Small integrators fit one six-axis arm to serve several machines standing in a row. The arm needs a straight, floor-standing linear track that carries it along the row at working height. Each track is built to order for one customer, about 20 a year, by a steel fabrication and machine-building shop. The shop's press brake and paint booth take 3 m. It has no annealing furnace or long mill and pays for both by the clamping.

The hall has chips, coolant mist and forklifts, at 5 to 40 °C. The floor is concrete, drilled on site for M12 anchors. Power arrives near the middle of the row. The control cabinet stands apart.

The arm's base has four M16 bolts on a 250 mm square and two 12 mm pins, 170 mm apart both ways on a diagonal. Its own lines (22, 14, 10 and 7 mm across) must travel with it unbroken.

| Need | Target or limit |
|---|---|
| Track length, nominal | 12.5 m, all hardware within 14 m |
| Working travel | at least 9.5 m |
| Width over everything | at most 1.0 m |
| Arm seat above floor | 950 to 1,250 mm |
| Load on the seat | 500 kg |
| Tipping moment, emergency stop | 10 kN m, any horizontal direction |
| Speed; acceleration, loaded | 1.25 m/s; at least 2 m/s² |
| Repeatability, from both sides | ±0.15 mm |
| Drive supply | 380 V three-phase, 3 kW |
| Overtravel at full speed, loaded | stops before hard contact, without the controller |
| Heaviest section to lift | 400 kg |
| Floor out of level | up to 25 mm |
| Works cost, without arm and cabinet | EUR 30,000 |

**Design reasoning**

**What the arm does to the track**

1. *Load cases.* The carriage should weigh about 150 kg, so 650 kg moves. The emergency moment governs strength. With guides 350 mm apart, and one pair of bearing blocks taking all of it, a block sees 10 / 0.35 = 28.6 kN, or 31 kN with its share of the weight.

**Dividing 12.5 m into pieces the shop can handle**

2. *Five modules of 2.5 m.* Four would be 3.1 m long, over the 3 m limit.

3. *Bed and stand are separate.* A bed weighs about 105 kg/m × 2.5 m = 263 kg with its rails and guards, a stand about 258 kg. Welded together they make 521 kg, over the 400 kg limit, and the whole frame would go to the outside mill. Separate, only the bed goes.

4. *Stand.* Eight legs of 100 × 80 × 4 tube stand on M16 levelling feet. The anchor brackets' slots let the legs move 37 mm in height, for a floor 25 mm out.

5. *Bed.* Two 140 × 100 × 6 tubes carry the rails, with ears every 740 mm. A 31 kN block midway gives 31 × 0.74 / 4 = 5.7 kN m. On a section modulus of 101 cm³ that is 57 MPa. Each ear rests on two M12 jack screws and is held down by an M16 stud. The jacks bring neighbouring modules flush before six M12 bolts clamp each splice in holes with 1.5 mm of play.

6. *Machining only where it guides.* The cost aim rules out a fully milled bed. Bars and flanges welded to the tubes are cut afterwards: a groove for each rail, a step for the rack, and the splice faces. All are cut in one clamping.

**Moving 650 kg over 11 m and finding the same place again**

7. *Rack and pinion.* A 50 mm screw, 12 m long, whirls at 22.4 / 12² × 5,170 × 0.05 / 4 = 10 rad/s, under 100 rpm. A belt with 30 mm² of steel cord stretches 1,600 × 12,000 / (210,000 × 30) = 3 mm while accelerating. A rack's stiffness does not depend on travel.

8. *The rack lies on its side* inside the left beam, teeth toward the middle. Chips fall past the teeth, and cutter and screwdriver come from above. Eight M8 screws at 20 kN hold each metre with 8 × 20 × 0.12 = 19 kN, against a peak thrust of 6.8 kN.

9. *Motor and reducer.* The motor's rotor acts like 150 kg more on the carriage, so 2 m/s² takes 800 × 2 = 1.6 kN plus friction. A 3 kW servo of 9.55 N m, a 10:1 reducer and a pinion of 39.8 mm pitch radius give 9.55 × 10 × 0.95 / 0.0398 = 2.28 kN. At 3,000 rpm the carriage runs 1.25 m/s. Peak pinion torque is 272 N m; the reducer allows 410.

10. *The drive hangs between the beams.* Standing upright on the carriage, motor and gearbox would reach about 1.4 m, in the arm's way. A right-angle gearbox hangs through a slot in the carriage instead, with its motor lying behind. The motor's tail overhangs by 260 mm, so the far buffers stand on 200 mm posts and the end plate is notched to let the tail in.

11. *Backlash is set by sliding the drive.* Its plate moves 2 mm in and 8 mm out between a push and a pull screw. From 6 mm out the teeth are free and the drive lifts out while the carriage stays on its rails. Set to 0.05 mm at the tightest point and averaging 0.09, backlash should reach about 0.13 mm. The gearbox's 5 arcmin adds 0.00145 × 39.8 = 0.06 mm. Together that is ±0.095 mm.

**Carriage**

12. *Plate and ribs.* The plate is 20 mm thick, on four size 30 long blocks rated 47.3 kN. The riser's flange reaches over the front pair, which therefore takes most of a sideways moment. Lengthwise, 10 kN m puts 16.7 kN on the rear pair, 245 mm behind the riser: 2.0 kN m on each side. The slot weakens the plate there, so a 25 × 50 mm rib is welded under each side. Rib and plate together see about 74 MPa. The ribs clear the beams by 7 mm.

13. *Seat.* A welded riser and a deck with four faced pads put the arm 1,104 mm above the floor.

**Lines that follow the arm**

14. *An energy chain in a side trough.* Its 200 mm radius makes a loop 450 mm high; the bed has 150 mm between tray and carriage. Laid on its side, the loop would make the track 1,130 mm wide. Upright in a trough beside the stand, it gives 898 mm. An arm over the right guard tows it. Feeding it near mid-length keeps the chain to 134 × 56 mm = 7.5 m. Beyond the fixed end, the upper run slides on plastic rails. Four lanes are kept for the arm's own lines.

**Stopping at the ends**

15. *Switch, then brake, then buffers.* Two-channel switches trip 300 mm before the buffers and cut torque and brake supply. The load holds 508 J and the rotor about 115 J. The motor's 16 N m brake gives 16 × 10 / 0.0398 = 4.0 kN and needs 155 mm, after 125 mm travelled in its 0.1 s delay: 280 mm, plus the response of switch and safety relay. The buffers are sized for the drive's push and a knock at jog speed.

**Making, at 20 tracks a year**

- Tubes and bars: S235, sawn, drilled and welded on jigs. No tooling pays at this volume.
- Plates of 20 mm and more: plasma-cut. Threads and fits are cut after welding.
- Guards, trays and troughs: laser-cut and bent, none over 2.6 m.
- Beds and ribbed carriage plate: stress-relieved outside, then milled.
- Glide rails: routed from HDPE sheet.
- Bought: rails, rack, pinion, gearbox, servo, chain, switches, lubricator, feet and buffers.

**Assembly and service**

1. Fit feet, brackets and pads to the stands; line them up.
2. Set the beds on their jacks, bring them flush under a straightedge, bolt the splices, level, tighten the stud nuts.
3. Fit trays, racks (pitched with a gauge rack) and rails; slide on the blocks.
4. Screw down the carriage. Lower the drive through its slot, slide it into mesh and set the backlash.
5. Fit end plates with buffers, then guards, riser and deck.
6. Hang the troughs, fit the tow arm, lay chain and cables.
7. Anchor on site.

A 24 V lubricator feeds the four blocks and a felt pinion that greases the rack.

**Check against the brief**

| Target | Verdict |
|---|---|
| Length | met: 12.5 m nominal, 12.69 m over screw heads |
| Working travel | met: 11,540 − 2 × 300 = 10,940 mm between the limit switches; the working range ends just inside them |
| Width | met: 898 mm |
| Seat height | met: 1,104 mm |
| Arm's base and lines | met: four M16 and two 12 mm pin holes to its pattern; four lanes for its lines |
| 500 kg | met: about 2.2 kN on a front block at rest, of 47.3 rated |
| 10 kN m | to be tested: guides and bed hold, and two anchor brackets alone see 124 MPa of 235; their grip in the slots, 6.5 kN against 5.7, needs the test; see below |
| Speed, acceleration | met: 1.25 m/s; 1.6 kN plus friction against 2.28 kN |
| Repeatability | to be tested: ±0.095 mm calculated, without frame flex or change of temperature |
| Supply | met: 380 V, 3 kW |
| Overtravel | not met: switch and brake need at least 280 of 300 mm by calculation, but the buffers behind them cannot take full speed; see below |
| Heaviest section | met by estimate: about 270 kg for an end bed, which is 60 mm longer |
| Floor | met: 37 mm of slot travel |
| Cost | not costed; served by stock tube, local milling and one outside clamping a bed; shop hours, bought parts and outside work must be added up against EUR 30,000 before release |
| Hall | open: the blocks have wipers and the terminal boxes are IP65, but the suppliers must confirm motor and gearbox against coolant mist; the model has no forklift barrier yet, and one must be added; from 5 to 40 °C the rack grows 12,000 × 0.000012 × 35 = 5 mm, so the controller must correct its positions for temperature |

Weak spots, of which the first must be changed before release (the model still has the buffers, not shock absorbers):

- The buffers cannot absorb the 623 J of full speed. Everything rests on switch and brake, with 20 mm to spare, which 16 ms of switch and relay response uses up. The cams must be set further in, for which the travel has 1,440 mm in hand, and the motor's supplier must confirm the brake's 16 N m and 623 J from full speed. The buffers must give way to shock absorbers that take the 623 J and the drive's peak push, and keep the arm's tipping moment under 10 kN m. Still to be worked out are their stroke, for which the customer must name the height of the arm's centre of mass, and their seats: when the near buffers touch, the blocks have only 45 mm of rail left.
- Tipping lifts one side of a module with (10 − 11.5 × 0.26) / 0.618 = 11.3 kN. If only two anchor brackets share it, uprights of 8 mm would bend at 5,700 × 54 / 1,067 = 288 MPa, over the yield of 235. The brackets are therefore 12 mm thick: two alone see 5,700 × 52 / 2,400 = 124 MPa. With all four it is half, so every bracket must be anchored. The M12 anchors must be chosen for the same 5.7 kN plus the prying of the bracket's toe, for which the customer must name the concrete's grade and thickness. In its slots each bracket holds the leg only by friction: two M10 screws at 27 kN give 2 × 27 × 0.12 = 6.5 kN against 5.7 kN, which must be tested on the painted faces.
- The pinion overhangs the gearbox by 45 mm to mid-tooth. Its supplier must confirm the radial load.

design.py (build123d, millimetres) builds the pieces and their assembly, and ends with product, the parts list, where each made piece names the folder of its shop programs. Its other words: bodies: what moves as one, the first standing still; joins: how the copies of a body hold; joints: a tree, each at 0 in the pose drawn; stops: copies that meet at the end of a range; couples: gears, screws, belts and cables; cables: drawn only; order: each copy with the way it comes from, and how far; show: about six seconds of the product at work; carries: the load of its use; yearly: how many are made in a year; spec: the ratings, loads, sizes and flows of such a product; drives: what moves each axis; tools: tool points with their payload; unit: two parts of one bought reducer or screw. Part 1 of 4:

FILE: design.py
"""Raised seventh-axis robot track: five 2.5 m modules, one carriage, rack drive of 3 kW."""

import math

from build123d import *


# ---------------------------------------------------------------- threads
PITCH = {5: 0.8, 6: 1, 8: 1.25, 10: 1.5, 12: 1.75, 16: 2}
CORE = {5: 4.2, 6: 5, 8: 6.8, 10: 8.5, 12: 10.2, 16: 14}
CLEAR = {5: 5.5, 6: 6.6, 8: 9, 10: 11, 12: 13.5}
COUNTERBORE = {8: (15, 9), 12: (20, 13)}  # across, deep
CAP_HEAD = {5: (8.5, 4), 6: (10, 5), 8: (13, 6), 10: (16, 8), 12: (18, 10)}  # ISO 4762: head, key
BUTTON_HEAD = {5: (9.5, 2.75, 3), 6: (10.5, 3.3, 4)}  # ISO 7380: head, height, key
HEXAGON = {8: (13, 5.3, 6.8), 12: (18, 7.5, 10.8), 16: (24, 10, 14.8)}  # flats, bolt head, nut
FLANGE_BOLT = {8: (13, 8.1, 18, 1.2), 12: (16, 11.5, 26.6, 1.8)}  # DIN 6921: flats, height, flange, its edge
FLANGE_NUT = {6: (10, 6, 14.2, 1.1), 10: (15, 10, 21.8, 1.5), 12: (18, 12, 26, 1.8), 16: (24, 16, 34.5, 2.4)}  # DIN 6923, likewise
RIVET_HOLE, RIVET_HEAD, RIVET_HEAD_T, RIVET_L, RIVET_THREAD = 11, 16, 1.5, 19, 8  # blind rivet nut M8
TAPPING, TAPPING_L, TAPPING_HEAD, TAPPING_PILOT = 4.8, 19, (9.1, 4), (3.6, 22)  # pan-head screw for plastics; its pilot hole
WELD_STUD_COLLAR = (7.5, 1)  # ISO 13918 PT, M6
WASHER = {10: (20, 2), 12: (24, 2.5)}
RUN_OUT = 4  # pitches drilled below a blind thread
POINT = 0.3  # of a twist drill, in diameters
LEAD_IN = 0.5
DOWEL, GRIP = 10, 0.02  # the hole that holds a dowel is reamed so much under

# ---------------------------------------------------------------- stands
MODULE = 2500
MODULES = 5
TRACK = MODULE * MODULES
STAND_W, STAND_H = 600, 750
STAND_GAP = 6  # between two stands, for their welds and tolerance
STAND_L, STAND_START = MODULE - STAND_GAP, STAND_GAP / 2
TUBE, TUBE_DEEP, TUBE_R = 80, 100, 8
TUBE_WALL, VENT = 4, 5  # wall, and the hole that lets the welding gas out of a closed tube
LEGS = 4  # a side, in each module
LEG_PITCH = (STAND_L - TUBE_DEEP) / (LEGS - 1)
LEG_Y = [STAND_START + TUBE_DEEP / 2 + k * LEG_PITCH for k in range(LEGS)]
LEG_X = (STAND_W - TUBE) / 2
LOW_Z = 110  # underside of the lower frame
LEG_L = STAND_H - TUBE - LOW_Z
CROSS_L = STAND_W - 2 * TUBE
LOW_RAIL_L = LEG_PITCH - TUBE_DEEP
CAP_T = 4
TOP_RAIL_L = STAND_L - 2 * CAP_T
NUT_BAR_W, NUT_BAR_T, NUT_PLATE_L = 30, 12, 80  # tapped bars inside the tubes, behind brackets and pads
NUT_BAR_L, PLUG_WELD = TOP_RAIL_L - 20, 12
FOOT_PLATE_T = 20
FOOT_D, FOOT_M, FOOT_BASE_H, FOOT_HEX_Z, FOOT_H = 70, 16, 18, 30, 150

ANCHOR_W, ANCHOR_H, ANCHOR_TOE, ANCHOR_T, ANCHOR_R = 100, 195, 80, 12, 20
ANCHOR_HOLE, ANCHOR_HOLE_OUT = 14, 58  # for an M12 floor anchor
ANCHOR_SCREW_GAP, ANCHOR_SCREW_Z, ANCHOR_SLOT = 50, 140, (128, 165)
END_ANCHOR_X = -138

PAD_L, PAD_W, PAD_T, PAD_R, PAD_X = 270, 120, 20, 12, 235
PAD_SCREW_X, PAD_SCREW_GAP = 255, 200
EARS, EAR_PITCH = 4, 740
EAR_Y = [MODULE / 2 + (k - (EARS - 1) / 2) * EAR_PITCH for k in range(EARS)]
PAD_TOP = STAND_H + PAD_T

# ---------------------------------------------------------------- bed
BEAM_W, BEAM_H, BEAM_R = 100, 140, 12
BEAM_WALL = 6
BEAM_X, BEAM_Z = 175, 795  # middle, underside
BED_OUT, BED_IN, BEAM_TOP = BEAM_X + BEAM_W / 2, BEAM_X - BEAM_W / 2, BEAM_Z + BEAM_H
OVERHANG = 60  # of the bed past the first and the last stand
FLANGE_W, FLANGE_T, FLANGE_Z = 550, 20, 785
FLOOR_Z = 840  # the trays lie here
DRAIN_W, DRAIN_Z = 160, 820
PLATE_R = 6  # corners of the torch-cut plates
END_BOLT_X, END_BOLT_Z = 250, (825, 905)
TONGUE_W, TONGUE_H, TONGUE_HOLE_Z = 240, 23, 780  # brings a splice's lower bolts clear of the cross members
# A splice's bolts have 1.5 of play: the modules are jacked flush under a straightedge in the rail grooves, and then clamped
SPLICE_BOLTS = [(s * x, z) for s in (-1, 1) for x, z in ((END_BOLT_X, END_BOLT_Z[1]), (100, TONGUE_HOLE_Z), (35, TONGUE_HOLE_Z))]
MEMBER_W, MEMBER_H, MEMBER_WALL, MEMBER_R, MEMBER_SCREW_X = 60, 40, 5, 10, 70

EAR_L, EAR_W, EAR_T = 160, 75, 20
STUD_X, STUD_HOLE, STUD_L, JACK_GAP, JACK_L = 262, 22, 110, 84, 80
GUSSET_T, GUSSET_H, GUSSET_TOP, GUSSET_TOE, GUSSET_COPE = 12, 54, 14, 4, 8

END_PLATE_H, END_PLATE_T, NOTCH_W = 250, 20, 240
BUFFER_X, BUFFER_Z, BUFFER_D, BUFFER_L, BUFFER_STUD, BUFFER_CAST_IN = 148, 996, 44, 40, 40, 8
POST_D, POST_L, POST_THREAD, POST_RELIEF = 40, 200, 20, 25  # the far buffers stand off by the motor's overhang

GUARD_T, GUARD_R, GUARD_Z, GUARD_TOP, GUARD_IN = 2, 2, 902, 1033, 168
GUARD_SCREW_Z, GUARD_SEAM, GUARD_GAP = 920, 720, 1
SHORT_GUARD_SCREWS = (-15, 315, 665)
LONG_GUARD_SCREWS = (775, 1330, 1885, 2440)
MID_GUARD_SCREWS = (60, 655, 1250, 1845, 2440)
CLIP_X, CLIP_HOLE, CLIP_SCREW_GAP = 196, 16, 26
CLIP_W, CLIP_LEG, CLIP_T = 48, 26, 5  # an angle that ties the guard to the end plate

TRAY_T, TRAY_R, TRAY_LIP, TRAY_LEFT, TRAY_RIGHT, TRAY_SCREW_X = 2, 2, 28, -DRAIN_W / 2, 123, 100
TRAY_TAB = (30, 50)  # widens a tray at the end of the track, beyond the rack's seat

# ---------------------------------------------------------------- guides: profile rail size 30 with long blocks
SEAT_W, SEAT_T, SEAT_FLOOR, SEAT_PLAY = 50, 15, 12, 0.2
SEAT_SHORT = 1  # the seats end short of a splice, so that only its milled faces meet
RAIL_W, RAIL_H, RAIL_WAIST, RAIL_PITCH = 28, 26, 20.5, 80
RAIL_HOLE, RAIL_HEAD, RAIL_SINK = 9, 14, 12  # without the plastic caps over the screws
RAIL_HOLES, RAILS = 39, 4  # in one length; lengths a side
RAIL_L = RAIL_HOLES * RAIL_PITCH
# When the near buffers touch, 45 of rail is left before the blocks; only their wipers reach the 30 that overhang the seat
RAIL_START = (TRACK - RAILS * RAIL_L - RAIL_PITCH) / 2
RAIL_Z = BEAM_TOP + SEAT_FLOOR
RAIL_SCREW_Y = [RAIL_START + (k + 0.5) * RAIL_PITCH for k in range(RAILS * RAIL_HOLES)]
BLOCK_H, BLOCK_GAP, BLOCK_W, BLOCK_L, BLOCK_STEEL = 45, 6, 60, 120.4, 93
BLOCK_HOLES, BLOCK_DEEP, BLOCK_PORT_Z, BLOCK_PITCH, BLOCK_Y = (60, 40), 10, 35, 600, 450

# ---------------------------------------------------------------- rack and pinion: module 3, helical
GEAR_MODULE, TOOTH_PITCH, PRESSURE_ANGLE = 3, 10, 20
BACKLASH = 0.09  # the mean along the track; the adjuster sets 0.05 at the rack's tightest point
HELIX = math.acos(math.pi * GEAR_MODULE / TOOTH_PITCH)
FLANK = math.atan(math.tan(math.radians(PRESSURE_ANGLE)) / math.cos(HELIX))  # pressure angle across the axis
PINION_TEETH, FELT_TEETH = 25, 18
PINION_R, FELT_R = (teeth * TOOTH_PITCH / (2 * math.pi) for teeth in (PINION_TEETH, FELT_TEETH))
PINION_W, FELT_W, PINION_HUB, PINION_RECESS = 30, 25, 56, (46, 14)
RACK_L, RACKS, RACK_START = 1000, 12, 375
RACK_W, RACK_PITCH_LINE, RACK_HOLE_Z, RACK_HOLE, RACK_SCREW_PITCH = 29, 26, 9, 10, 125
# The rack lies on its side, teeth toward the middle, so that its seat is milled and its screws are driven from above, and chips fall past its teeth.
# Each joint is pitched with a gauge rack, within the gap and the play of the holes; eight screws at 20 kN then hold 19 kN by friction.
RACK_GAP, RACK_SEAT_W, RACK_SEAT_T, RACK_SHOULDER = 0.4, 40, 20, 20
RACK_BACK, RACK_SEAT_SHORT = RACK_SHOULDER - BED_IN, FLANGE_T + SEAT_SHORT
RACK_Z = FLOOR_Z + SEAT_FLOOR + RACK_W / 2  # middle of the teeth
RACK_SEAT_SCREWS = [(k + 0.5) * RACK_SCREW_PITCH for k in range(MODULE // RACK_SCREW_PITCH)]

# ---------------------------------------------------------------- carriage
CARRIAGE_W, CARRIAGE_T, CARRIAGE_R, CARRIAGE_FRONT = 430, 20, 8, 355
CARRIAGE_L = 800
CARRIAGE_Y = CARRIAGE_FRONT + CARRIAGE_L / 2
CARRIAGE_Z = RAIL_Z + BLOCK_H
CARRIAGE_TOP = CARRIAGE_Z + CARRIAGE_T
BLOCK_AT = [(s * BEAM_X, y) for y in (BLOCK_Y, BLOCK_Y + BLOCK_PITCH) for s in (-1, 1)]
BLOCK_SCREWS = [(x + a * BLOCK_HOLES[1] / 2, y + b * BLOCK_HOLES[0] / 2) for x, y in BLOCK_AT for a in (-1, 1) for b in (-1, 1)]
RIB_X, RIB_Y, RIB_W, RIB_H, RIB_L, RIB_WAY = 130, 800, 25, 50, 530, 8  # two welded ribs carry the riser to the rear blocks
STRIKER_W, STRIKER_L, STRIKER_H, STRIKER_SCREW_GAP = 46, 30, 16, 22  # with the plate's edge it covers a buffer's face
STRIKER_AT = [(a * BUFFER_X, CARRIAGE_Y + b * (CARRIAGE_L - STRIKER_L) / 2) for b in (-1, 1) for a in (-1, 1)]
BUFFER_FACE = BUFFER_L - OVERHANG
TRAVEL = (BUFFER_FACE - CARRIAGE_FRONT, TRACK - BUFFER_FACE - POST_L - CARRIAGE_FRONT - CARRIAGE_L)

RISER_Y, RISER_FLANGE_W, RISER_FLANGE_L, RISER_FLANGE_T = 610, 320, 390, 15
RISER_W, RISER_L, RISER_H, RISER_WALL = 220, 250, 55, 25
RISER_SCREWS = [(a * x, b * y) for x, y in ((97, 175), (138, 140)) for a in (-1, 1) for b in (-1, 1)]
RISER_DOWELS = [(0, b * 175) for b in (-1, 1)]
RISER_TOP = CARRIAGE_TOP + RISER_FLANGE_T + RISER_H
DECK_W, DECK_T, DECK_R, DECK_PAD, DECK_PAD_H, DECK_PAD_GAP = 340, 20, 10, 100, 2, 220
DECK_TOP = RISER_TOP + DECK_T + DECK_PAD_H
DECK_SCREW_GAP = 76
DECK_SCREWS = [(a * x, b * y) for x, y in (((RISER_W - RISER_WALL) / 2, DECK_SCREW_GAP / 2), (DECK_SCREW_GAP / 2, (RISER_L - RISER_WALL) / 2)) for a in (-1, 1) for b in (-1, 1)]
DECK_DOWELS = [(0, b * (RISER_L - RISER_WALL) / 2) for b in (-1, 1)]
ARM_BOLT_GAP, ARM_PIN, ARM_PIN_AT, ARM_RELIEF = 250, 12, 85, 100  # the arm's seat: four M16, two dowels, room for what hangs under its base

# The drive hangs in a slot of the carriage plate, pinion down, from a plate on top; it lifts out whole. Its motor lies in the open behind the carriage.
# Its own axes, from the gearbox's underside: x toward the motor, y away from the rack, z down
PINION_X, PINION_Y = RACK_BACK + RACK_PITCH_LINE + PINION_R, 1005
PILOT, PILOT_L, GEARBOX_PCD, GEARBOX_W, GEARBOX_H, GEARBOX_R, GEARBOX_THREAD = 110, 12, 130, 120, 100, 14, 24  # gearbox frame 120
DRIVE = Plane((PINION_X, PINION_Y, CARRIAGE_TOP - GEARBOX_H), x_dir=(0, 1, 0), z_dir=(0, 0, -1)).location
MESH = CARRIAGE_TOP - GEARBOX_H - RACK_Z  # middle of the teeth
OUTPUT_D, OUTPUT_COLLAR, OUTPUT_SHOULDER, OUTPUT_COVER = 32, 40, 6, 5
OUTPUT_END = MESH + PINION_W / 2 - PINION_RECESS[1] - 1
SHRINK = 0.04  # the pinion is shrunk on at 180 C: 88 MPa in the seat carries 600 N m without play, against a peak of 272; the key is the reserve
KEY_W, KEY_H, KEY_L, KEY_SUNK, KEY_HUB = 10, 8, 36, 5, 3.3  # DIN 6885 A
INPUT_BACK, INPUT_OUT, INPUT_NECK, INPUT_FLANGE_T, INPUT_HUB, HUB_SLIT = GEARBOX_H / 2, 150, 96, 35, 60, 2
HUB_SCREW = (6, -18, 18)  # under its head, in the motor's axes
HUB_PLUG_D, HUB_PLUG_L, HUB_PLUG_HEAD, HUB_PLUG_KEY = 16, 12, (21, 3), (8, 7.5)  # DIN 908
MOTOR_W, MOTOR_PCD, MOTOR_FLANGE_T, MOTOR_BODY_L, MOTOR_L, MOTOR_CAP = 130, 145, 14, 215, 260, 110  # servo frame 130
MOTOR_SHAFT, MOTOR_SHAFT_L, MOTOR_KEY, MOTOR_PILOT_L, ROTOR_D = 24, 55, 8, 6, 64
MOTOR = Plane((PINION_X, PINION_Y + INPUT_OUT, CARRIAGE_TOP - INPUT_BACK), x_dir=(0, 0, 1), z_dir=(0, -1, 0)).location
HUB_PLUG = MOTOR * Pos(MOTOR_W / 2, *HUB_SCREW[1:]) * Rot(0, 90, 0)
POWER_M, ENCODER_M, SIGNAL_M, PLUG_L, SOCKET_L = 23, 17, 12, 50, 8  # each supply has a plug of its own size, so that none fits another's socket
MOTOR_SOCKETS = {POWER_M: (0, -85, -150), ENCODER_M: (0, -85, -195)}  # their mouths look up, on the motor's right
GEAR_RATIO, MOTOR_TORQUE, MOTOR_RPM, EFFICIENCY, OVERLOAD = 10, 9.55, 3000, 0.95, 3
THRUST = round(MOTOR_TORQUE * GEAR_RATIO * EFFICIENCY / PINION_R * 1000)
DRIVE_PLATE_W, DRIVE_PLATE_FRONT, DRIVE_PLATE_T, DRIVE_PLATE_R = 216, 95, 20, 6
DRIVE_FORK_W, DRIVE_FORK_Y = MOTOR_W + 6, 100  # two legs reach back past the drive's centre of gravity
DRIVE_PLATE_TOP = CARRIAGE_TOP + DRIVE_PLATE_T
CLAMP_BOLTS = [(a * 90, b * 75) for a in (-1, 1) for b in (-1, 1)]
MESH_IN, MESH_OUT = 2, 8  # the slots' travel; 6 out, the teeth are free
SLOT_LEFT, SLOT_RIGHT, SLOT_Y, WINDOW_R = -108, 38, 812, 12
ADJUSTER_W, ADJUSTER_L, ADJUSTER_GAP, ADJUSTER_SCREW_GAP, PUSH_OFF, PUSH_L, PULL_THREAD = 20, 80, 10, 60, 14, 45, 26
FELT_X, FELT_Y = RACK_BACK + RACK_PITCH_LINE + FELT_R, PINION_Y - 15 * TOOTH_PITCH
AXLE_D, AXLE_COLLAR, AXLE_TAIL, AXLE_PLAY, AXLE_HOLE = 12, 12.8, 18, 0.4, 10.5
FELT_Z = RACK_Z + (FELT_W + AXLE_PLAY) / 2 + AXLE_COLLAR  # underside of the felt pinion's bracket
FELT_BRACKET_W, FELT_BRACKET_T, FELT_REACH, FELT_TOE, FELT_FOOT, FELT_SCREW_OUT, FELT_SCREW_GAP = 44, 4, 50, 66, 42, 28, 22
PINION_WASHER_D, PINION_WASHER_T = 44, 5

# Switches, grease and cables on the carriage
SWITCH_TIP_X, SWITCH_L, SWITCH_M, SWITCH_NUT_T, SWITCH_Z = 115, 52, 12, 6, 917  # 2 off the cams, set by the nuts
SWITCH_AT = [(-1, 405), (-1, 480), (1, 1100)]  # side and place: home, near limit, far limit
HOLDER_X, HOLDER_W, HOLDER_T, HOLDER_DROP, HOLDER_LEG, HOLDER_SCREWS, HOLDER_ADJUST = 92, 30, 3, 90, 42, (18, 34), 2
# The loaded carriage and the rotor hold 623 J at full speed; the brake alone, 4 kN, stops them in 155, after 125 in the 0.1 s that it takes to fall in
CAM_L, CAM_H, CAM_T, OVERTRAVEL = 400, 12, 8, 300
CAM_AT = [(side, y + end + side * (CAM_L / 2 - OVERTRAVEL)) for (side, y), end in zip(SWITCH_AT[1:], TRAVEL)]
SMALL_PLUG_D, SMALL_PLUG_L, ANGLE_PLUG_OUT, ANGLE_PLUG_L = 15, 35, 12, 28
PUMP_AT, PUMP_W, PUMP_HEAD, PUMP_CARTRIDGE, PUMP_FOOT_T = (-58, 555), 60, 46, 75, 5
PUMP_SCREWS = [(PUMP_HEAD / 2 + 10, -40), (PUMP_HEAD / 2 + 10, 40), (0, -40)]
PUMP_SOCKET, PUMP_OUTLET = (-11, -30), (11, -40)
DIVIDER_AT, DIVIDER_W, DIVIDER_L, DIVIDER_H, DIVIDER_SCREW_GAP, DIVIDER_PORT_GAP = (-55, 680), 30, 56, 25, 44, 16
GREASE_D, NIPPLE_D, NIPPLE_L, GREASE_Z = 4, 10, 16, RAIL_Z + BLOCK_PORT_Z
BOX_AT, BOX_W, BOX_L, BOX_H, BOX_FLOOR, BOX_SCREW_GAP, BOX_GLAND_L = (120, 870), 80, 120, 70, 6, (60, 100), 22
BOX_SOCKETS = [-37, -15, 7, 29]
POWER_D, ENCODER_D, SIGNAL_D, LEAD_D = 13, 8, 7, 4.5
LEAD_X, LEAD_OFF = (30, 23, 16), 18  # three leads run forward under the plate, and one back
LEAD_Z, TOP_LEAD_Z = CARRIAGE_Z - LEAD_OFF, CARRIAGE_TOP + LEAD_OFF
LEAD_CLAMP_W, LEAD_CLAMP_L, LEAD_CLAMP_H, LEAD_CLAMP_SCREW = 38, 14, 24, 4
LEAD_CLAMP_AT = [(LEAD_CLAMP_SCREW, 715), (LEAD_CLAMP_SCREW, 765), (60, 990)]

# The energy chain glides in a trough on the right-hand side. Its towed end is lowered into the trough by links that bend the other way
CHAIN_X, CHAIN_W, CHAIN_H, CHAIN_R, CHAIN_PITCH, CHAIN_LINKS = 420, 166, 50, 200, 56, 134
CHAIN_SIDE, CHAIN_BAR_W, CHAIN_BAR_T, CHAIN_END_L, CHAIN_SCREW_GAP, CHAIN_NOTCH = 8, 18, 6, 60, 100, 8
CHAIN_FIXED_Y, CHAIN_TOW_Y, TOW_RISE, CHAIN_SLOPE = 6595, 1070, 110, math.radians(30)
CHAIN_RAMP = (2 * CHAIN_R * math.cos(CHAIN_SLOPE) - TOW_RISE) / math.sin(CHAIN_SLOPE)  # the straight from the loop down to the towed end
CHAIN_DETOUR = 2 * CHAIN_R * (CHAIN_SLOPE - math.sin(CHAIN_SLOPE)) + CHAIN_RAMP * (1 - math.cos(CHAIN_SLOPE))
LOOP_Y = (CHAIN_FIXED_Y + CHAIN_TOW_Y + math.pi * CHAIN_R + CHAIN_DETOUR - CHAIN_LINKS * CHAIN_PITCH) / 2
# Lanes as (place across the chain, diameter). The arm's lines come with the arm, and run unbroken from its controller to its base:
# up through the trough's window, along their lanes of the chain and the three split cleats, and over the tow arm
TRACK_LANES = [(-52, SIGNAL_D), (-37, POWER_D), (-22, ENCODER_D)]
ARM_LANES = [(-10, 7), (3, 10), (20, 14), (43, 22)]  # earth, air, encoders, motors
TROUGH_W, TROUGH_H, TROUGH_T, TROUGH_R, TROUGH_Z, TROUGH_START = 176, 130, 2, 2, 500, 240
TROUGH_L, TROUGH_LIP, TROUGH_FLARE = MODULE // 2, 20, 30  # the rim leans out by that angle
CHAIN_LOW = TROUGH_Z + TROUGH_T + CHAIN_H / 2
CHAIN_TOW_Z = CHAIN_LOW + TOW_RISE
SUPPORT_Y, SUPPORT_W, SUPPORT_T, SUPPORT_R, SUPPORT_TOP, SUPPORT_SCREW_Z = (450, 1250, 2050), 60, 8, 10, 745, (692, 726)
SUPPORT_UP, SUPPORT_ACROSS = 6, 12  # travel of its slots: the trough is lined up with the bed
TROUGH_STUD_L, TROUGH_STUD_HOLE, TROUGH_STUD_GAP = 20, 8, (90, 30)  # four clinch studs, flush inside, at each support and joiner
JOINER_W = 160
GLIDE_L, GLIDE_W, GLIDE_PITCH, GLIDE_RAMP, GLIDE_SCREWS = 830, 15, 833, (20, 3), (-350, -120, 120, 350)
GLIDE_X = TROUGH_W / 2 - TROUGH_T - TROUGH_R - GLIDE_W / 2
GLIDE_Y = [MODULE / 2 + k * GLIDE_PITCH for k in (-1, 0, 1)]  # in each module's two troughs, beyond the chain's fixed end
WINDOW_Y, INLET_WINDOW, TRIM_WALL, TRIM_GRIP = 6775, (116, 140), 1.5, 6
INLET_Y, INLET_W, INLET_L, INLET_H, INLET_LID, INLET_SCREW_GAP = 6935, 120, 160, 110, 12, (70, 130)
INLET_GLANDS = [(-30, -40), (0, 0), (30, 40)]  # signal, power, encoder
INLET_SOCKETS = [(-38, SIGNAL_M), (-4, POWER_M), (32, ENCODER_M)]
EARTH_Z, EARTH_STUD_L, EARTH_D = TROUGH_Z - 70, 12, 5
LUG_HOLE, LUG_W, LUG_T, LUG_OUT, LUG_TUBE, LUG_BORE = 6.4, 10, 1.7, 18, 5.5, 3.8  # for 6 mm2
TOW_X, TOW_Y, TOW_BLOCK_W, TOW_BLOCK_L, TOW_BLOCK_H, TOW_SCREW_GAP = 108, 1110, 60, 80, 28, (30, 50)
TOW_W, TOW_T, TOW_R, TOW_DROP_X, TOW_SHELF_W, TOW_TAPER = 240, 8, 10, 332, 102, (730, 920)
TOW_Z, TOW_SHELF_Z = CARRIAGE_TOP + TOW_BLOCK_H, CHAIN_TOW_Z + CHAIN_H / 2
TOW_SCREWS = [(TOW_X + a * TOW_SCREW_GAP[0] / 2, TOW_Y + b * TOW_SCREW_GAP[1] / 2) for a in (-1, 1) for b in (-1, 1)]
CLEAT_W, CLEAT_L, CLEAT_SCREW_GAP, CLEAT_NUT, CLEAT_OFF = 36, 136, 124, 8, 82  # the last from the chain's end
ARM_CLEAT_Y, ARM_CLEAT_Z = CHAIN_TOW_Y + 165, 950
LANE_Z, FIXED_LANE_Z = TOW_Z + TOW_T + 10, TROUGH_Z + TROUGH_T + CLEAT_W / 2

UP = (Align.CENTER, Align.CENTER, Align.MIN)
DOWN = (Align.CENTER, Align.CENTER, Align.MAX)
LEFT, RIGHT, NEAR, FAR, ABOVE, BELOW = (-1, 0, 0), (1, 0, 0), (0, -1, 0), (0, 1, 0), (0, 0, 1), (0, 0, -1)


# ================================================================ features that recur
def facing(at, way):
    """A place whose z points that way: out of a hole, or from a screw's tip to its head."""
    return Plane(at, z_dir=way).location


def square(gap_x, gap_y):
    return [(a * gap_x / 2, b * gap_y / 2) for a in (-1, 1) for b in (-1, 1)]


def bolt_circle(diameter):
    return square(diameter / math.sqrt(2), diameter / math.sqrt(2))


def drill_point(d, depth):
    with Locations((0, 0, -depth)):
        Cone(0, d / 2, POINT * d, align=DOWN, mode=Mode.SUBTRACT)


def blind_thread(d, depth):
    Hole(d / 2, depth)
    Hole(CORE[d] / 2, depth + RUN_OUT * PITCH[d])
    drill_point(CORE[d], depth + RUN_OUT * PITCH[d])


def dowel_hole(d, depth=None):
    CounterSinkHole(d / 2, d / 2 + LEAD_IN, depth, counter_sink_angle=90)


def tube_section(plane, w, h, wall, r):
    with BuildSketch(plane) as section:
        RectangleRounded(w, h, r)
        RectangleRounded(w - 2 * wall, h - 2 * wall, r - wall, mode=Mode.SUBTRACT)
    return section.sketch


def folded_section(path, t, r):
    """Sheet along a path in the XZ plane; the metal lies to the path's left."""
    points = [Vector(*p) for p in path]
    ways = [(b - a).normalized() for a, b in zip(points, points[1:])]
    lefts = [Vector(-w.Y, w.X) * t for w in ways]
    other = [points[0] + lefts[0], *[p + (a + b) / (1 + a.dot(b) / t**2) for p, a, b in zip(points[1:], lefts, lefts[1:])], points[-1] + lefts[-1]]
    with BuildSketch() as section:
        Polygon(*points, *other[::-1], align=None)
        for k in range(1, len(points) - 1):
            inner, outer = (other[k], points[k]) if ways[k - 1].cross(ways[k]).Z > 0 else (points[k], other[k])
            fillet(section.vertices().sort_by_distance(inner)[0], r)
            fillet(section.vertices().sort_by_distance(outer)[0], r + t)
    return Plane.XZ * section.sketch


def along_y(section, start, end):
    extrude(Pos(0, start, 0) * section, end - start, dir=FAR)


# ================================================================ stands
def make_leg():
    with BuildPart() as leg:
        extrude(tube_section(Plane.XY, TUBE, TUBE_DEEP, TUBE_WALL, TUBE_R), LEG_L)
        with Locations(*[facing((TUBE / 2, b * ANCHOR_SCREW_GAP / 2, ANCHOR_SCREW_Z - LOW_Z), RIGHT) for b in (-1, 1)]):
            Hole(CLEAR[10] / 2, 2 * TUBE_WALL)
    return leg.part


PAD_SCREW_Y = [y + b * PAD_SCREW_GAP / 2 for y in EAR_Y for b in (-1, 1)]
SUPPORT_HOLES = [(y, z) for y in SUPPORT_Y for z in SUPPORT_SCREW_Z]
PAD_SCREW_HOLES, PLUG_WELDS = ([(PAD_SCREW_X - LEG_X, y - MODULE / 2, TUBE / 2) for y in places] for places in (PAD_SCREW_Y, EAR_Y))


def make_top_rail(side_holes=()):
    with BuildPart() as rail:
        along_y(tube_section(Plane.XZ, TUBE, TUBE, TUBE_WALL, TUBE_R), -TOP_RAIL_L / 2, TOP_RAIL_L / 2)
        with Locations(*PAD_SCREW_HOLES):
            Hole(CLEAR[10] / 2, 2 * TUBE_WALL)
        with Locations(*PLUG_WELDS):  # filled when the nut bar is welded in, and ground flush
            Hole(PLUG_WELD / 2, 2 * TUBE_WALL)
        for y, z in side_holes:
            with Locations(facing((TUBE / 2, y - MODULE / 2, z - STAND_H + TUBE / 2), RIGHT)):
                Hole(RIVET_HOLE / 2, 2 * TUBE_WALL)
    return rail.part


def make_trough_rail():
    return make_top_rail(SUPPORT_HOLES)


NUT_PLATE = (NUT_PLATE_L, [a * ANCHOR_SCREW_GAP / 2 for a in (-1, 1)])  # length, threads
NUT_BAR = (NUT_BAR_L, [y - MODULE / 2 for y in PAD_SCREW_Y])


def tapped_bar(length, threads):
    with BuildPart() as bar:
        Box(length, NUT_BAR_W, NUT_BAR_T, align=UP)
        with Locations(*[(x, 0) for x in threads]):
            Hole(10 / 2)
    return bar.part


def make_nut_plate():
    return tapped_bar(*NUT_PLATE)


def make_nut_bar():
    return tapped_bar(*NUT_BAR)


VENT_AT = (0, 0, -TUBE / 2)


def vent():
    with Locations(facing(VENT_AT, BELOW)):
        Hole(VENT / 2, 2 * TUBE_WALL)


def make_low_rail():
    with BuildPart() as rail:
        along_y(tube_section(Plane.XZ, TUBE, TUBE, TUBE_WALL, TUBE_R), -LOW_RAIL_L / 2, LOW_RAIL_L / 2)
        vent()
    return rail.part


def make_cross_tube():
    with BuildPart() as tube:
        extrude(tube_section(Plane.YZ, TUBE_DEEP, TUBE, TUBE_WALL, TUBE_R), CROSS_L / 2, both=True)
        vent()
    return tube.part


def make_anchor_tube():
    with BuildPart() as tube:
        add(make_cross_tube())
        with Locations(*[facing((END_ANCHOR_X + a * ANCHOR_SCREW_GAP / 2, -TUBE_DEEP / 2, ANCHOR_SCREW_Z - LOW_Z - TUBE / 2), NEAR) for a in (-1, 1)]):
            Hole(CLEAR[10] / 2, 2 * TUBE_WALL)
    return tube.part


def make_rail_cap():
    with BuildPart() as cap:
        with BuildSketch():
            RectangleRounded(TUBE, TUBE, TUBE_R)
        extrude(amount=CAP_T)
    return cap.part


def make_foot_plate():
    with BuildPart() as plate:
        with BuildSketch():
            RectangleRounded(TUBE, TUBE_DEEP, TUBE_R)
        extrude(amount=FOOT_PLATE_T)
        Hole(FOOT_M / 2)
    return plate.part


ANCHOR_PATH = [(-ANCHOR_TOE, 0), (0, 0), (0, ANCHOR_H)]


def make_anchor_bracket():
    with BuildPart() as bracket:
        along_y(folded_section(ANCHOR_PATH, ANCHOR_T, ANCHOR_R), -ANCHOR_W / 2, ANCHOR_W / 2)
        with Locations((-ANCHOR_HOLE_OUT, 0, 0)):
            Hole(ANCHOR_HOLE / 2)
        with BuildSketch(Plane.YZ):
            with Locations(*[(b * ANCHOR_SCREW_GAP / 2, sum(ANCHOR_SLOT) / 2) for b in (-1, 1)]):
                SlotCenterToCenter(ANCHOR_SLOT[1] - ANCHOR_SLOT[0], CLEAR[10], rotation=90)
        extrude(amount=-ANCHOR_T, mode=Mode.SUBTRACT)
    return bracket.part


PAD_HOLES = [(PAD_SCREW_X - PAD_X, b * PAD_SCREW_GAP / 2) for b in (-1, 1)]


def make_pad():
    with BuildPart() as pad:
        with BuildSketch():
            RectangleRounded(PAD_W, PAD_L, PAD_R)
        extrude(amount=PAD_T)
        with Locations(*PAD_HOLES):
            Hole(CLEAR[10] / 2)
        with Locations((STUD_X - PAD_X, 0)):
            Hole(16 / 2)
    return pad.part


# ================================================================ bed
MID_BEAM = (FLANGE_T, MODULE - FLANGE_T, MID_GUARD_SCREWS)  # from, to, guard screws
END_BEAM = (FLANGE_T - OVERHANG, MODULE - FLANGE_T, SHORT_GUARD_SCREWS + LONG_GUARD_SCREWS)


def beam(start, end, screws, side):
    with BuildPart() as tube:
        along_y(tube_section(Plane.XZ, BEAM_W, BEAM_H, BEAM_WALL, BEAM_R), start, end)
        with Locations(*[facing((side * BEAM_W / 2, y, GUARD_SCREW_Z - BEAM_Z - BEAM_H / 2), (side, 0, 0)) for y in screws]):
            Hole(5 / 2, BEAM_WALL + 2)
    return tube.part


def make_mid_beam():
    return beam(*MID_BEAM, 1)


def make_right_end_beam():
    return beam(*END_BEAM, 1)


def make_left_end_beam():
    return beam(*END_BEAM, -1)


def make_cross_member():
    with BuildPart() as member:
        extrude(tube_section(Plane.YZ, MEMBER_W, MEMBER_H, MEMBER_WALL, MEMBER_R), BED_IN, both=True)
        with Locations(*[(a * MEMBER_SCREW_X, 0, MEMBER_H / 2) for a in (-1, 1)]):
            Hole(5 / 2, 2 * MEMBER_WALL)
    return member.part


FLANGE_THREAD = 10
END_BOLTS = [(a * END_BOLT_X, z) for a in (-1, 1) for z in END_BOLT_Z]


def on_plate(points):
    """Places across the track, as (x, height), on a flange or end plate that lies flat."""
    return [(x, z - FLANGE_Z, FLANGE_T) for x, z in points]


def flange(tongue=False):
    with BuildPart() as plate:
        with BuildSketch() as outline:
            Rectangle(FLANGE_W, BEAM_TOP - FLANGE_Z, align=(Align.CENTER, Align.MIN))
            if tongue:
                Rectangle(TONGUE_W, TONGUE_H, align=(Align.CENTER, Align.MAX))
            for width, z in ((2 * BED_IN, FLOOR_Z), (DRAIN_W, DRAIN_Z)):
                with Locations((0, z - FLANGE_Z)):
                    Rectangle(width, BEAM_H, align=(Align.CENTER, Align.MIN), mode=Mode.SUBTRACT)
            fillet(outline.vertices().filter_by(lambda v: abs(v.X) > BED_OUT or v.Y < -1 or abs(v.Y - DRAIN_Z + FLANGE_Z) < 1), PLATE_R)
        extrude(amount=FLANGE_T)
        with Locations(*[facing((a * TRAY_SCREW_X, FLOOR_Z - FLANGE_Z, FLANGE_T / 2), FAR) for a in (-1, 1)]):
            blind_thread(5, FLANGE_THREAD)
    return plate.part


def make_end_flange():
    with BuildPart() as plate:
        add(flange())
        with Locations(*on_plate(END_BOLTS)):
            Hole(12 / 2)
    return plate.part


def make_splice_flange():
    """The joint face, z = 0, is milled after welding, to the module's length."""
    with BuildPart() as plate:
        add(flange(tongue=True))
        with Locations(*on_plate(SPLICE_BOLTS)):
            Hole(CLEAR[12] / 2)
    return plate.part


def make_ear():
    with BuildPart() as ear:
        Box(EAR_W, EAR_L, EAR_T, align=(Align.MIN, Align.CENTER, Align.MIN))
        with Locations((STUD_X - BED_OUT, 0)):
            Hole(STUD_HOLE / 2)
            with GridLocations(0, JACK_GAP, 1, 2):
                Hole(12 / 2)
    return ear.part


GUSSET_OUTLINE = [(GUSSET_COPE, 0), (EAR_W, 0), (EAR_W, GUSSET_TOE), (GUSSET_TOP, GUSSET_H), (0, GUSSET_H), (0, GUSSET_COPE)]


def make_gusset():
    with BuildPart() as gusset:
        with BuildSketch():
            Polygon(*GUSSET_OUTLINE, align=None)
        extrude(amount=GUSSET_T)
    return gusset.part


def seat_holes(module):
    return [y - module * MODULE for y in RAIL_SCREW_Y if 0 < y - module * MODULE < MODULE]


# The seats' threads run on into the beam's wall, where the holes are left out
def rail_seat(module):
    """Top and groove are cut after welding; the rail is pushed against its outer shoulder."""
    with BuildPart() as seat:
        with Locations((SEAT_SHORT, 0, 0)):
            Box(MODULE - 2 * SEAT_SHORT, SEAT_W, SEAT_T, align=(Align.MIN, Align.CENTER, Align.MIN))
        with Locations((0, 0, SEAT_FLOOR)):
            Box(MODULE, RAIL_W + SEAT_PLAY, SEAT_T, align=(Align.MIN, Align.CENTER, Align.MIN), mode=Mode.SUBTRACT)
        with Locations(*[(x, 0) for x in seat_holes(module)]):
            Hole(8 / 2, SEAT_T)
    return seat.part


def make_end_rail_seat():
    return rail_seat(0)


def make_inner_rail_seat():
    return rail_seat(1)


def make_mid_rail_seat():
    return rail_seat(2)


def make_rack_seat():
    """It lies on the cross members, against the left beam and between the flanges; the rack's back bears on the shoulder at y = 0.
    Only the step is cut after welding: the top carries the weld to the beam, and stays as rolled."""
    with BuildPart() as seat:
        with Locations((RACK_SEAT_SHORT, RACK_SHOULDER, 0)):
            Box(MODULE - 2 * RACK_SEAT_SHORT, RACK_SEAT_W, RACK_SEAT_T, align=(Align.MIN, Align.MAX, Align.MIN))
        with Locations((0, 0, SEAT_FLOOR)):
            Box(MODULE, RACK_SEAT_W, RACK_SEAT_T, align=(Align.MIN, Align.MAX, Align.MIN), mode=Mode.SUBTRACT)
        with Locations(*[(x, -RACK_HOLE_Z) for x in RACK_SEAT_SCREWS]):
            Hole(8 / 2, SEAT_T)
    return seat.part


def make_cam():
    with BuildPart() as cam:
        Box(CAM_T, CAM_L, CAM_H)
    return cam.part


TRAY_PATH = [(TRAY_LEFT, 0), (TRAY_RIGHT, 0), (TRAY_RIGHT, TRAY_LIP)]
NEAR_TRAY, MID_TRAY, FAR_TRAY = (-OVERHANG, MODULE), (0, MODULE), (0, MODULE + OVERHANG)


def tray_screws(start, end):
    """None lies under the rack."""
    flanges = [(a * TRAY_SCREW_X, y) for y in (start + FLANGE_T / 2, end - FLANGE_T / 2) for a in (-1, 1) if a > 0 or not 0 < y < MODULE]
    return flanges + [(a * MEMBER_SCREW_X, y) for y in EAR_Y for a in (-1, 1)]


def tray(start, end):
    with BuildPart() as sheet:
        along_y(folded_section(TRAY_PATH, TRAY_T, TRAY_R), start, end)
        for y, beyond, inward in ((start, start < 0, Align.MIN), (end, end > MODULE, Align.MAX)):
            if beyond:
                with Locations((TRAY_LEFT, y)):
                    Box(*TRAY_TAB, TRAY_T, align=(Align.MAX, inward, Align.MIN))
        with Locations((0, start), (0, end)):  # drain slots over the flanges
            Box(DRAIN_W, 2 * FLANGE_T, TRAY_T, align=UP, mode=Mode.SUBTRACT)
        with Locations(*tray_screws(start, end)):
            Hole(CLEAR[5] / 2, TRAY_T)
    return sheet.part


def make_near_tray():
    return tray(*NEAR_TRAY)


def make_mid_tray():
    return tray(*MID_TRAY)


def make_far_tray():
    return tray(*FAR_TRAY)


# A guard lies on its outer face: x runs up the bed's side, z inward.
GUARD_H = GUARD_TOP - GUARD_Z
GUARD_PATH = [(0, 0), (GUARD_H, 0), (GUARD_H, BED_OUT + GUARD_T - GUARD_IN)]
GUARD_NOTCH = (BEAM_TOP + GUARD_GAP - GUARD_Z, FLANGE_T + GUARD_GAP)  # clears a flange
GUARD_CLIP_HOLE = BED_OUT + GUARD_T - CLIP_X
SHORT_GUARD = dict(start=-OVERHANG, end=GUARD_SEAM - GUARD_GAP, screws=SHORT_GUARD_SCREWS, flanges=[-OVERHANG], clips=[CLIP_HOLE - OVERHANG])
LONG_GUARD = dict(start=GUARD_SEAM, end=MODULE - GUARD_GAP / 2, screws=LONG_GUARD_SCREWS, flanges=[MODULE], clips=[])
MID_GUARD = dict(start=GUARD_GAP / 2, end=MODULE - GUARD_GAP / 2, screws=MID_GUARD_SCREWS, flanges=[0, MODULE], clips=[])


def guard(start, end, screws, flanges, clips):
    with BuildPart() as sheet:
        along_y(folded_section(GUARD_PATH, GUARD_T, GUARD_R), start, end)
        with Locations(*[(0, y) for y in flanges]):
            Box(2 * GUARD_NOTCH[0], 2 * GUARD_NOTCH[1], GUARD_T, align=UP, mode=Mode.SUBTRACT)
        with Locations(*[(GUARD_SCREW_Z - GUARD_Z, y) for y in screws]):
            Hole(CLEAR[5] / 2, GUARD_T)
        for y in clips:
            with Locations(facing((GUARD_H, y, GUARD_CLIP_HOLE), RIGHT)):
                Hole(CLEAR[5] / 2, GUARD_T)
    return sheet.part


def other_hand(piece):
    with BuildPart() as mirrored:
        add(piece)
        mirror(about=Plane.XZ, mode=Mode.REPLACE)
    return mirrored.part


def make_right_short_guard():
    return guard(**SHORT_GUARD)


def make_left_short_guard():
    return other_hand(guard(**SHORT_GUARD))


def make_right_long_guard():
    return guard(**LONG_GUARD)


def make_left_long_guard():
    return other_hand(guard(**LONG_GUARD))


def make_mid_guard():
    return guard(**MID_GUARD)


CLIP_PATH = [(-CLIP_LEG, 0), (0, 0), (0, CLIP_LEG)]
CLIP_TOP = GUARD_TOP - GUARD_T
CLIP_SCREWS = [(a * CLIP_X + b * CLIP_SCREW_GAP / 2, CLIP_TOP - CLIP_HOLE) for a in (-1, 1) for b in (-1, 1)]


def make_guard_clip():
    with BuildPart() as clip:
        along_y(folded_section(CLIP_PATH, CLIP_T, CLIP_T), -CLIP_W / 2, CLIP_W / 2)
        with Locations(*[(-CLIP_HOLE, b * CLIP_SCREW_GAP / 2) for b in (-1, 1)]):
            Hole(CLEAR[5] / 2, CLIP_T)
        with Locations(facing((0, 0, CLIP_HOLE), RIGHT)):
            Hole(5 / 2, CLIP_T)
    return clip.part


BUFFER_AT = [(a * BUFFER_X, BUFFER_Z) for a in (-1, 1)]


def make_end_plate():
    with BuildPart() as plate:
        with BuildSketch() as outline:
            Rectangle(FLANGE_W, END_PLATE_H, align=(Align.CENTER, Align.MIN))
            with Locations((0, FLOOR_Z - FLANGE_Z)):
                Rectangle(NOTCH_W, END_PLATE_H, align=(Align.CENTER, Align.MIN), mode=Mode.SUBTRACT)
            fillet(outline.vertices(), PLATE_R)
        extrude(amount=END_PLATE_T)
        for points, d in ((END_BOLTS, CLEAR[12]), (BUFFER_AT, CLEAR[10]), (CLIP_SCREWS, 5)):
            with Locations(*on_plate(points)):
                Hole(d / 2)
    return plate.part


def make_buffer_post():
    """Screwed to the end plate at z = 0; the buffer's stud goes in at the top."""
    with BuildPart() as post:
        Cylinder(POST_D / 2, POST_L, align=UP)
        with Locations(facing((0, 0, 0), BELOW)):
            blind_thread(10, POST_THREAD)
        with Locations((0, 0, POST_L)):
            Hole(CLEAR[10] / 2, POST_RELIEF)
            drill_point(CLEAR[10], POST_RELIEF)
            blind_thread(10, POST_RELIEF + POST_THREAD)
    return post.part


# ================================================================ carriage
def on_carriage(points, z=CARRIAGE_T):
    """Places on the floor plan, in the carriage plate's own axes."""
    return [(x, y - CARRIAGE_Y, z) for x, y in points]


def shifted(points, x, y):
    return [(x + a, y + b) for a, b in points]


DRIVE_PLATE_EDGE = PINION_X + DRIVE_PLATE_W / 2
ADJUSTER_X = DRIVE_PLATE_EDGE + ADJUSTER_GAP + ADJUSTER_W / 2
ADJUSTER_SCREW_AT = [(ADJUSTER_X, PINION_Y + b * ADJUSTER_SCREW_GAP / 2) for b in (-1, 1)]
CLAMP_BOLT_AT = shifted(CLAMP_BOLTS, PINION_X, PINION_Y)
STRIKER_SCREW_AT = [(x + a * STRIKER_SCREW_GAP / 2, y) for x, y in STRIKER_AT for a in (-1, 1)]
RISER_SCREW_AT, RISER_DOWEL_AT = shifted(RISER_SCREWS, 0, RISER_Y), shifted(RISER_DOWELS, 0, RISER_Y)
BOX_SCREW_AT = shifted(square(*BOX_SCREW_GAP), *BOX_AT)
HOLDER_SCREW_AT = [(side * (HOLDER_X + x), y) for side, y in SWITCH_AT for x in HOLDER_SCREWS]
PUMP_SCREW_AT = shifted(PUMP_SCREWS, *PUMP_AT)
DIVIDER_SCREW_AT = [(DIVIDER_AT[0], DIVIDER_AT[1] + b * DIVIDER_SCREW_GAP / 2) for b in (-1, 1)]
CARRIAGE_TAPS = {
    12: RISER_SCREW_AT + CLAMP_BOLT_AT, 8: ADJUSTER_SCREW_AT + TOW_SCREWS + STRIKER_SCREW_AT,
    5: BOX_SCREW_AT + HOLDER_SCREW_AT + PUMP_SCREW_AT + DIVIDER_SCREW_AT + LEAD_CLAMP_AT}


def make_carriage_plate():
    with BuildPart() as plate:
        with BuildSketch() as outline:
            Rectangle(CARRIAGE_W, CARRIAGE_L)
            with Locations(*on_carriage([(SLOT_LEFT, SLOT_Y)], 0)):  # for the drive, the felt pinion and the leads
                RectangleRounded(SLOT_RIGHT - SLOT_LEFT, CARRIAGE_L, WINDOW_R, align=Align.MIN, mode=Mode.SUBTRACT)
            rows = outline.vertices().group_by(Axis.Y)
            fillet(rows[0] + rows[-1], CARRIAGE_R)
        extrude(amount=CARRIAGE_T)
        with Locations(*on_carriage(BLOCK_SCREWS)):
            CounterBoreHole(CLEAR[8] / 2, COUNTERBORE[8][0] / 2, COUNTERBORE[8][1])
        for d, points in CARRIAGE_TAPS.items():
            with Locations(*on_carriage(points)):
                Hole(d / 2)
        with Locations(*on_carriage(RISER_DOWEL_AT)):
            dowel_hole(DOWEL - GRIP)
    return plate.part


RIB_WAYS = [(RIB_W / 2, DIVIDER_AT[1] - RIB_Y + b * DIVIDER_PORT_GAP / 2, GREASE_Z - CARRIAGE_Z) for b in (-1, 1)]


# Three of the carriage plate's threads run out in the ribs, where the holes are left out
def make_rib():
    """Hangs from z = 0 by a 6 mm fillet weld on each side; these stop 10 short of the two ways for the grease lines, the outer one 25 short of the rear block."""
    with BuildPart() as rib:
        Box(RIB_W, RIB_L, RIB_H, align=DOWN)
        with Locations(*[facing(at, RIGHT) for at in RIB_WAYS]):
            Hole(RIB_WAY / 2)
    return rib.part


def make_striker():
    with BuildPart() as striker:
        Box(STRIKER_W, STRIKER_L, STRIKER_H, align=UP)
        with Locations(*[(a * STRIKER_SCREW_GAP / 2, 0, STRIKER_H) for a in (-1, 1)]):
            CounterBoreHole(CLEAR[8] / 2, COUNTERBORE[8][0] / 2, COUNTERBORE[8][1])
    return striker.part


def make_riser_flange():
    with BuildPart() as plate:
        with BuildSketch():
            RectangleRounded(RISER_FLANGE_W, RISER_FLANGE_L, DECK_R)
        extrude(amount=RISER_FLANGE_T)
        with Locations(*RISER_SCREWS):
            Hole(CLEAR[12] / 2)
        with Locations(*[(x, y, RISER_FLANGE_T) for x, y in RISER_DOWELS]):
            dowel_hole(DOWEL)
    return plate.part


RISER_THREAD, RISER_DOWEL_DEEP = 22, 18


def riser_wall(length):
    with BuildPart() as wall:
        Box(length, RISER_WALL, RISER_H, align=UP)
        with Locations(*[(a * DECK_SCREW_GAP / 2, 0, RISER_H) for a in (-1, 1)]):
            blind_thread(12, RISER_THREAD)
    return wall.part


def make_riser_side():
    return riser_wall(RISER_L)


def make_riser_end():
    with BuildPart() as wall:
        add(riser_wall(RISER_W - 2 * RISER_WALL))
        with Locations((0, 0, RISER_H)):
            dowel_hole(DOWEL - GRIP, RISER_DOWEL_DEEP)
            drill_point(DOWEL - GRIP, RISER_DOWEL_DEEP)
    return wall.part


ARM_PINS = [(a * ARM_PIN_AT, a * ARM_PIN_AT) for a in (-1, 1)]


def make_deck():
    with BuildPart() as deck:
        with BuildSketch():
            RectangleRounded(DECK_W, DECK_W, DECK_R)
            Circle(ARM_RELIEF / 2, mode=Mode.SUBTRACT)
        extrude(amount=DECK_T)
        with Locations(*[(x, y, DECK_T) for x, y in DECK_SCREWS]):
            CounterBoreHole(CLEAR[12] / 2, COUNTERBORE[12][0] / 2, COUNTERBORE[12][1])
        with Locations(*[(x, y, DECK_T) for x, y in DECK_DOWELS]):
            dowel_hole(DOWEL)
        with BuildSketch(Plane.XY.offset(DECK_T)):
            with GridLocations(DECK_PAD_GAP, DECK_PAD_GAP, 2, 2):
                Rectangle(DECK_PAD, DECK_PAD)
        extrude(amount=DECK_PAD_H)
        with GridLocations(ARM_BOLT_GAP, ARM_BOLT_GAP, 2, 2):
            Hole(16 / 2)
        with Locations(*[(x, y, DECK_T + DECK_PAD_H) for x, y in ARM_PINS]):
            dowel_hole(ARM_PIN)
    return deck.part


CLAMP_SLOTS = shifted(CLAMP_BOLTS, (MESH_IN - MESH_OUT) / 2, 0)

FELT_SCREWS = [(FELT_X - PINION_X + a * FELT_SCREW_GAP / 2, FELT_Y + FELT_REACH + FELT_SCREW_OUT - PINION_Y) for a in (-1, 1)]
PULL_HOLE = (DRIVE_PLATE_W / 2, PUSH_OFF, DRIVE_PLATE_T / 2)


def make_drive_plate():
    """It lies on the carriage plate, which bears the drive's weight, and slides across it to set the backlash."""
    with BuildPart() as plate:
        with BuildSketch() as outline:
            with Locations((0, -DRIVE_PLATE_FRONT)):
                Rectangle(DRIVE_PLATE_W, DRIVE_PLATE_FRONT + INPUT_OUT, align=(Align.CENTER, Align.MIN))
            with Locations((0, DRIVE_FORK_Y)):
                RectangleRounded(DRIVE_FORK_W, INPUT_OUT, WINDOW_R, align=(Align.CENTER, Align.MIN), mode=Mode.SUBTRACT)
            rows = outline.vertices().group_by(Axis.Y)
            fillet(rows[0] + rows[-1], DRIVE_PLATE_R)
            with Locations(*CLAMP_SLOTS):
                SlotCenterToCenter(MESH_IN + MESH_OUT, CLEAR[12], mode=Mode.SUBTRACT)
        extrude(amount=DRIVE_PLATE_T)
        with Locations(facing((0, 0, 0), BELOW)):  # H7 seat for the gearbox's pilot
            dowel_hole(PILOT)
        with Locations(*bolt_circle(GEARBOX_PCD)):
            Hole(CLEAR[10] / 2)
        with Locations(*FELT_SCREWS):
            Hole(6 / 2)
        with Locations(facing(PULL_HOLE, RIGHT)):
            blind_thread(8, PULL_THREAD)
    return plate.part


def make_adjuster():
    """One screw pushes the drive plate toward the rack, the other draws it back."""
    with BuildPart() as block:
        Box(ADJUSTER_W, ADJUSTER_L, DRIVE_PLATE_T, align=UP)
        with GridLocations(0, ADJUSTER_SCREW_GAP, 1, 2):
            Hole(CLEAR[8] / 2)
        for y, d in ((-PUSH_OFF, 8), (PUSH_OFF, CLEAR[8])):
            with Locations(facing((0, y, DRIVE_PLATE_T / 2), RIGHT)):
                Hole(d / 2)
    return block.part


FELT_RISE = DRIVE_PLATE_TOP - FELT_Z
FELT_PATH = [(-FELT_TOE, 0), (0, 0), (0, FELT_RISE), (FELT_FOOT, FELT_RISE)]


def make_felt_bracket():
    """Two screws hold it on the drive plate; it lifts out with the felt pinion while the drive stays."""
    with BuildPart() as bracket:
        along_y(folded_section(FELT_PATH, FELT_BRACKET_T, FELT_BRACKET_T), -FELT_BRACKET_W / 2, FELT_BRACKET_W / 2)
        with Locations((-FELT_REACH, 0)):
            Hole(AXLE_HOLE / 2)
        with Locations(*[(FELT_SCREW_OUT, b * FELT_SCREW_GAP / 2) for b in (-1, 1)]):
            Hole(CLEAR[6] / 2)
    return bracket.part


def make_pinion_washer():
    with BuildPart() as washer:
        Cylinder(PINION_WASHER_D / 2, PINION_WASHER_T, align=UP)
        chamfer(washer.edges().group_by(Axis.Z)[-1], LEAD_IN)
        Hole(CLEAR[12] / 2)
    return washer.part


HOLDER_PATH = [(-HOLDER_LEG, 0), (0, 0), (0, HOLDER_DROP)]
HOLDER_SLOT = (CARRIAGE_Z - SWITCH_Z - HOLDER_ADJUST, CARRIAGE_Z - SWITCH_Z + HOLDER_ADJUST, SWITCH_M + 0.5)  # from, to, width


def make_switch_holder():
    with BuildPart() as holder:
        along_y(folded_section(HOLDER_PATH, HOLDER_T, HOLDER_T), -HOLDER_W / 2, HOLDER_W / 2)
        with Locations(*[(-x, 0) for x in HOLDER_SCREWS]):
            Hole(CLEAR[5] / 2, HOLDER_T)
        with BuildSketch(Plane.YZ):
            with Locations((0, (HOLDER_SLOT[0] + HOLDER_SLOT[1]) / 2)):
                SlotCenterToCenter(HOLDER_SLOT[1] - HOLDER_SLOT[0], HOLDER_SLOT[2], rotation=90)
        extrude(amount=-HOLDER_T, mode=Mode.SUBTRACT)
    return holder.part


def make_tow_block():
    with BuildPart() as block:
        Box(TOW_BLOCK_W, TOW_BLOCK_L, TOW_BLOCK_H, align=UP)
        with Locations(*square(*TOW_SCREW_GAP)):
            Hole(CLEAR[8] / 2)
    return block.part


TOW_SHELF, TOW_END_X = TOW_SHELF_Z - TOW_Z, CHAIN_X + CHAIN_W / 2
TOW_PATH = [(TOW_X - TOW_BLOCK_W / 2, 0), (TOW_DROP_X, 0), (TOW_DROP_X, TOW_SHELF), (TOW_END_X, TOW_SHELF)]
BRACKET_SCREWS = [(a * CHAIN_SCREW_GAP / 2, (CHAIN_END_L + CHAIN_NOTCH) / 2) for a in (-1, 1)]  # these two from an end of the chain
END_CLEAT_SCREWS = [(a * CLEAT_SCREW_GAP / 2, CLEAT_OFF) for a in (-1, 1)]
SHELF_HOLES = [(shifted(BRACKET_SCREWS, CHAIN_X, 0), CLEAR[6]), (shifted(END_CLEAT_SCREWS, CHAIN_X, 0), CLEAR[5])]
ARM_CLEAT_HOLES = [(TOW_DROP_X + TOW_T, ARM_CLEAT_Y - CHAIN_TOW_Y + b * CLEAT_SCREW_GAP / 2, ARM_CLEAT_Z - TOW_Z) for b in (-1, 1)]


def make_tow_arm():
    """The chain's end hangs under its shelf."""
    with BuildPart() as arm:
        along_y(folded_section(TOW_PATH, TOW_T, TOW_R), 0, TOW_W)
        with BuildSketch(Plane.YZ.offset(TOW_DROP_X)):
            Polygon((TOW_SHELF_W, TOW_SHELF), (TOW_W, TOW_SHELF), (TOW_W, TOW_TAPER[1] - TOW_Z), (TOW_SHELF_W, TOW_TAPER[0] - TOW_Z), align=None)
        extrude(amount=TOW_END_X - TOW_DROP_X, mode=Mode.SUBTRACT)
        for points, d in [(shifted(TOW_SCREWS, 0, -CHAIN_TOW_Y), CLEAR[8]), *SHELF_HOLES]:
            with Locations(*points):
                Hole(d / 2)
        with Locations(*[facing(at, RIGHT) for at in ARM_CLEAT_HOLES]):
            Hole(CLEAR[5] / 2, TOW_T)
    return arm.part


# ================================================================ chain trough
TROUGH_RIM = (TROUGH_W / 2 + TROUGH_LIP * math.sin(math.radians(TROUGH_FLARE)), TROUGH_H + TROUGH_LIP * math.cos(math.radians(TROUGH_FLARE)))
TROUGH_PATH = [(a * x, z) for a in (-1, 1) for x, z in [(TROUGH_W / 2, 0), (TROUGH_W / 2, TROUGH_H), TROUGH_RIM][::a]]
FEED_Y = 2 * MODULE  # where the stand with the chain's fixed end begins
FIXED_CHAIN_SCREWS, FIXED_CLEAT_SCREWS = (shifted(points, 0, CHAIN_FIXED_Y) for points in (BRACKET_SCREWS, END_CLEAT_SCREWS))
INLET_SCREWS = shifted(square(*INLET_SCREW_GAP), 0, INLET_Y)
FEED_HOLES = [(FIXED_CHAIN_SCREWS, CLEAR[6]), (INLET_SCREWS + FIXED_CLEAT_SCREWS, CLEAR[5])]
GLIDE_HOLES = [(a * GLIDE_X, middle + y) for a in (-1, 1) for middle in GLIDE_Y for y in GLIDE_SCREWS]
TROUGH_STUDS = square(*TROUGH_STUD_GAP)
TROUGH_HOLES = [(GLIDE_HOLES, CLEAR[5]), ([at for y in (0, *SUPPORT_Y, MODULE) for at in shifted(TROUGH_STUDS, 0, y)], 6)]
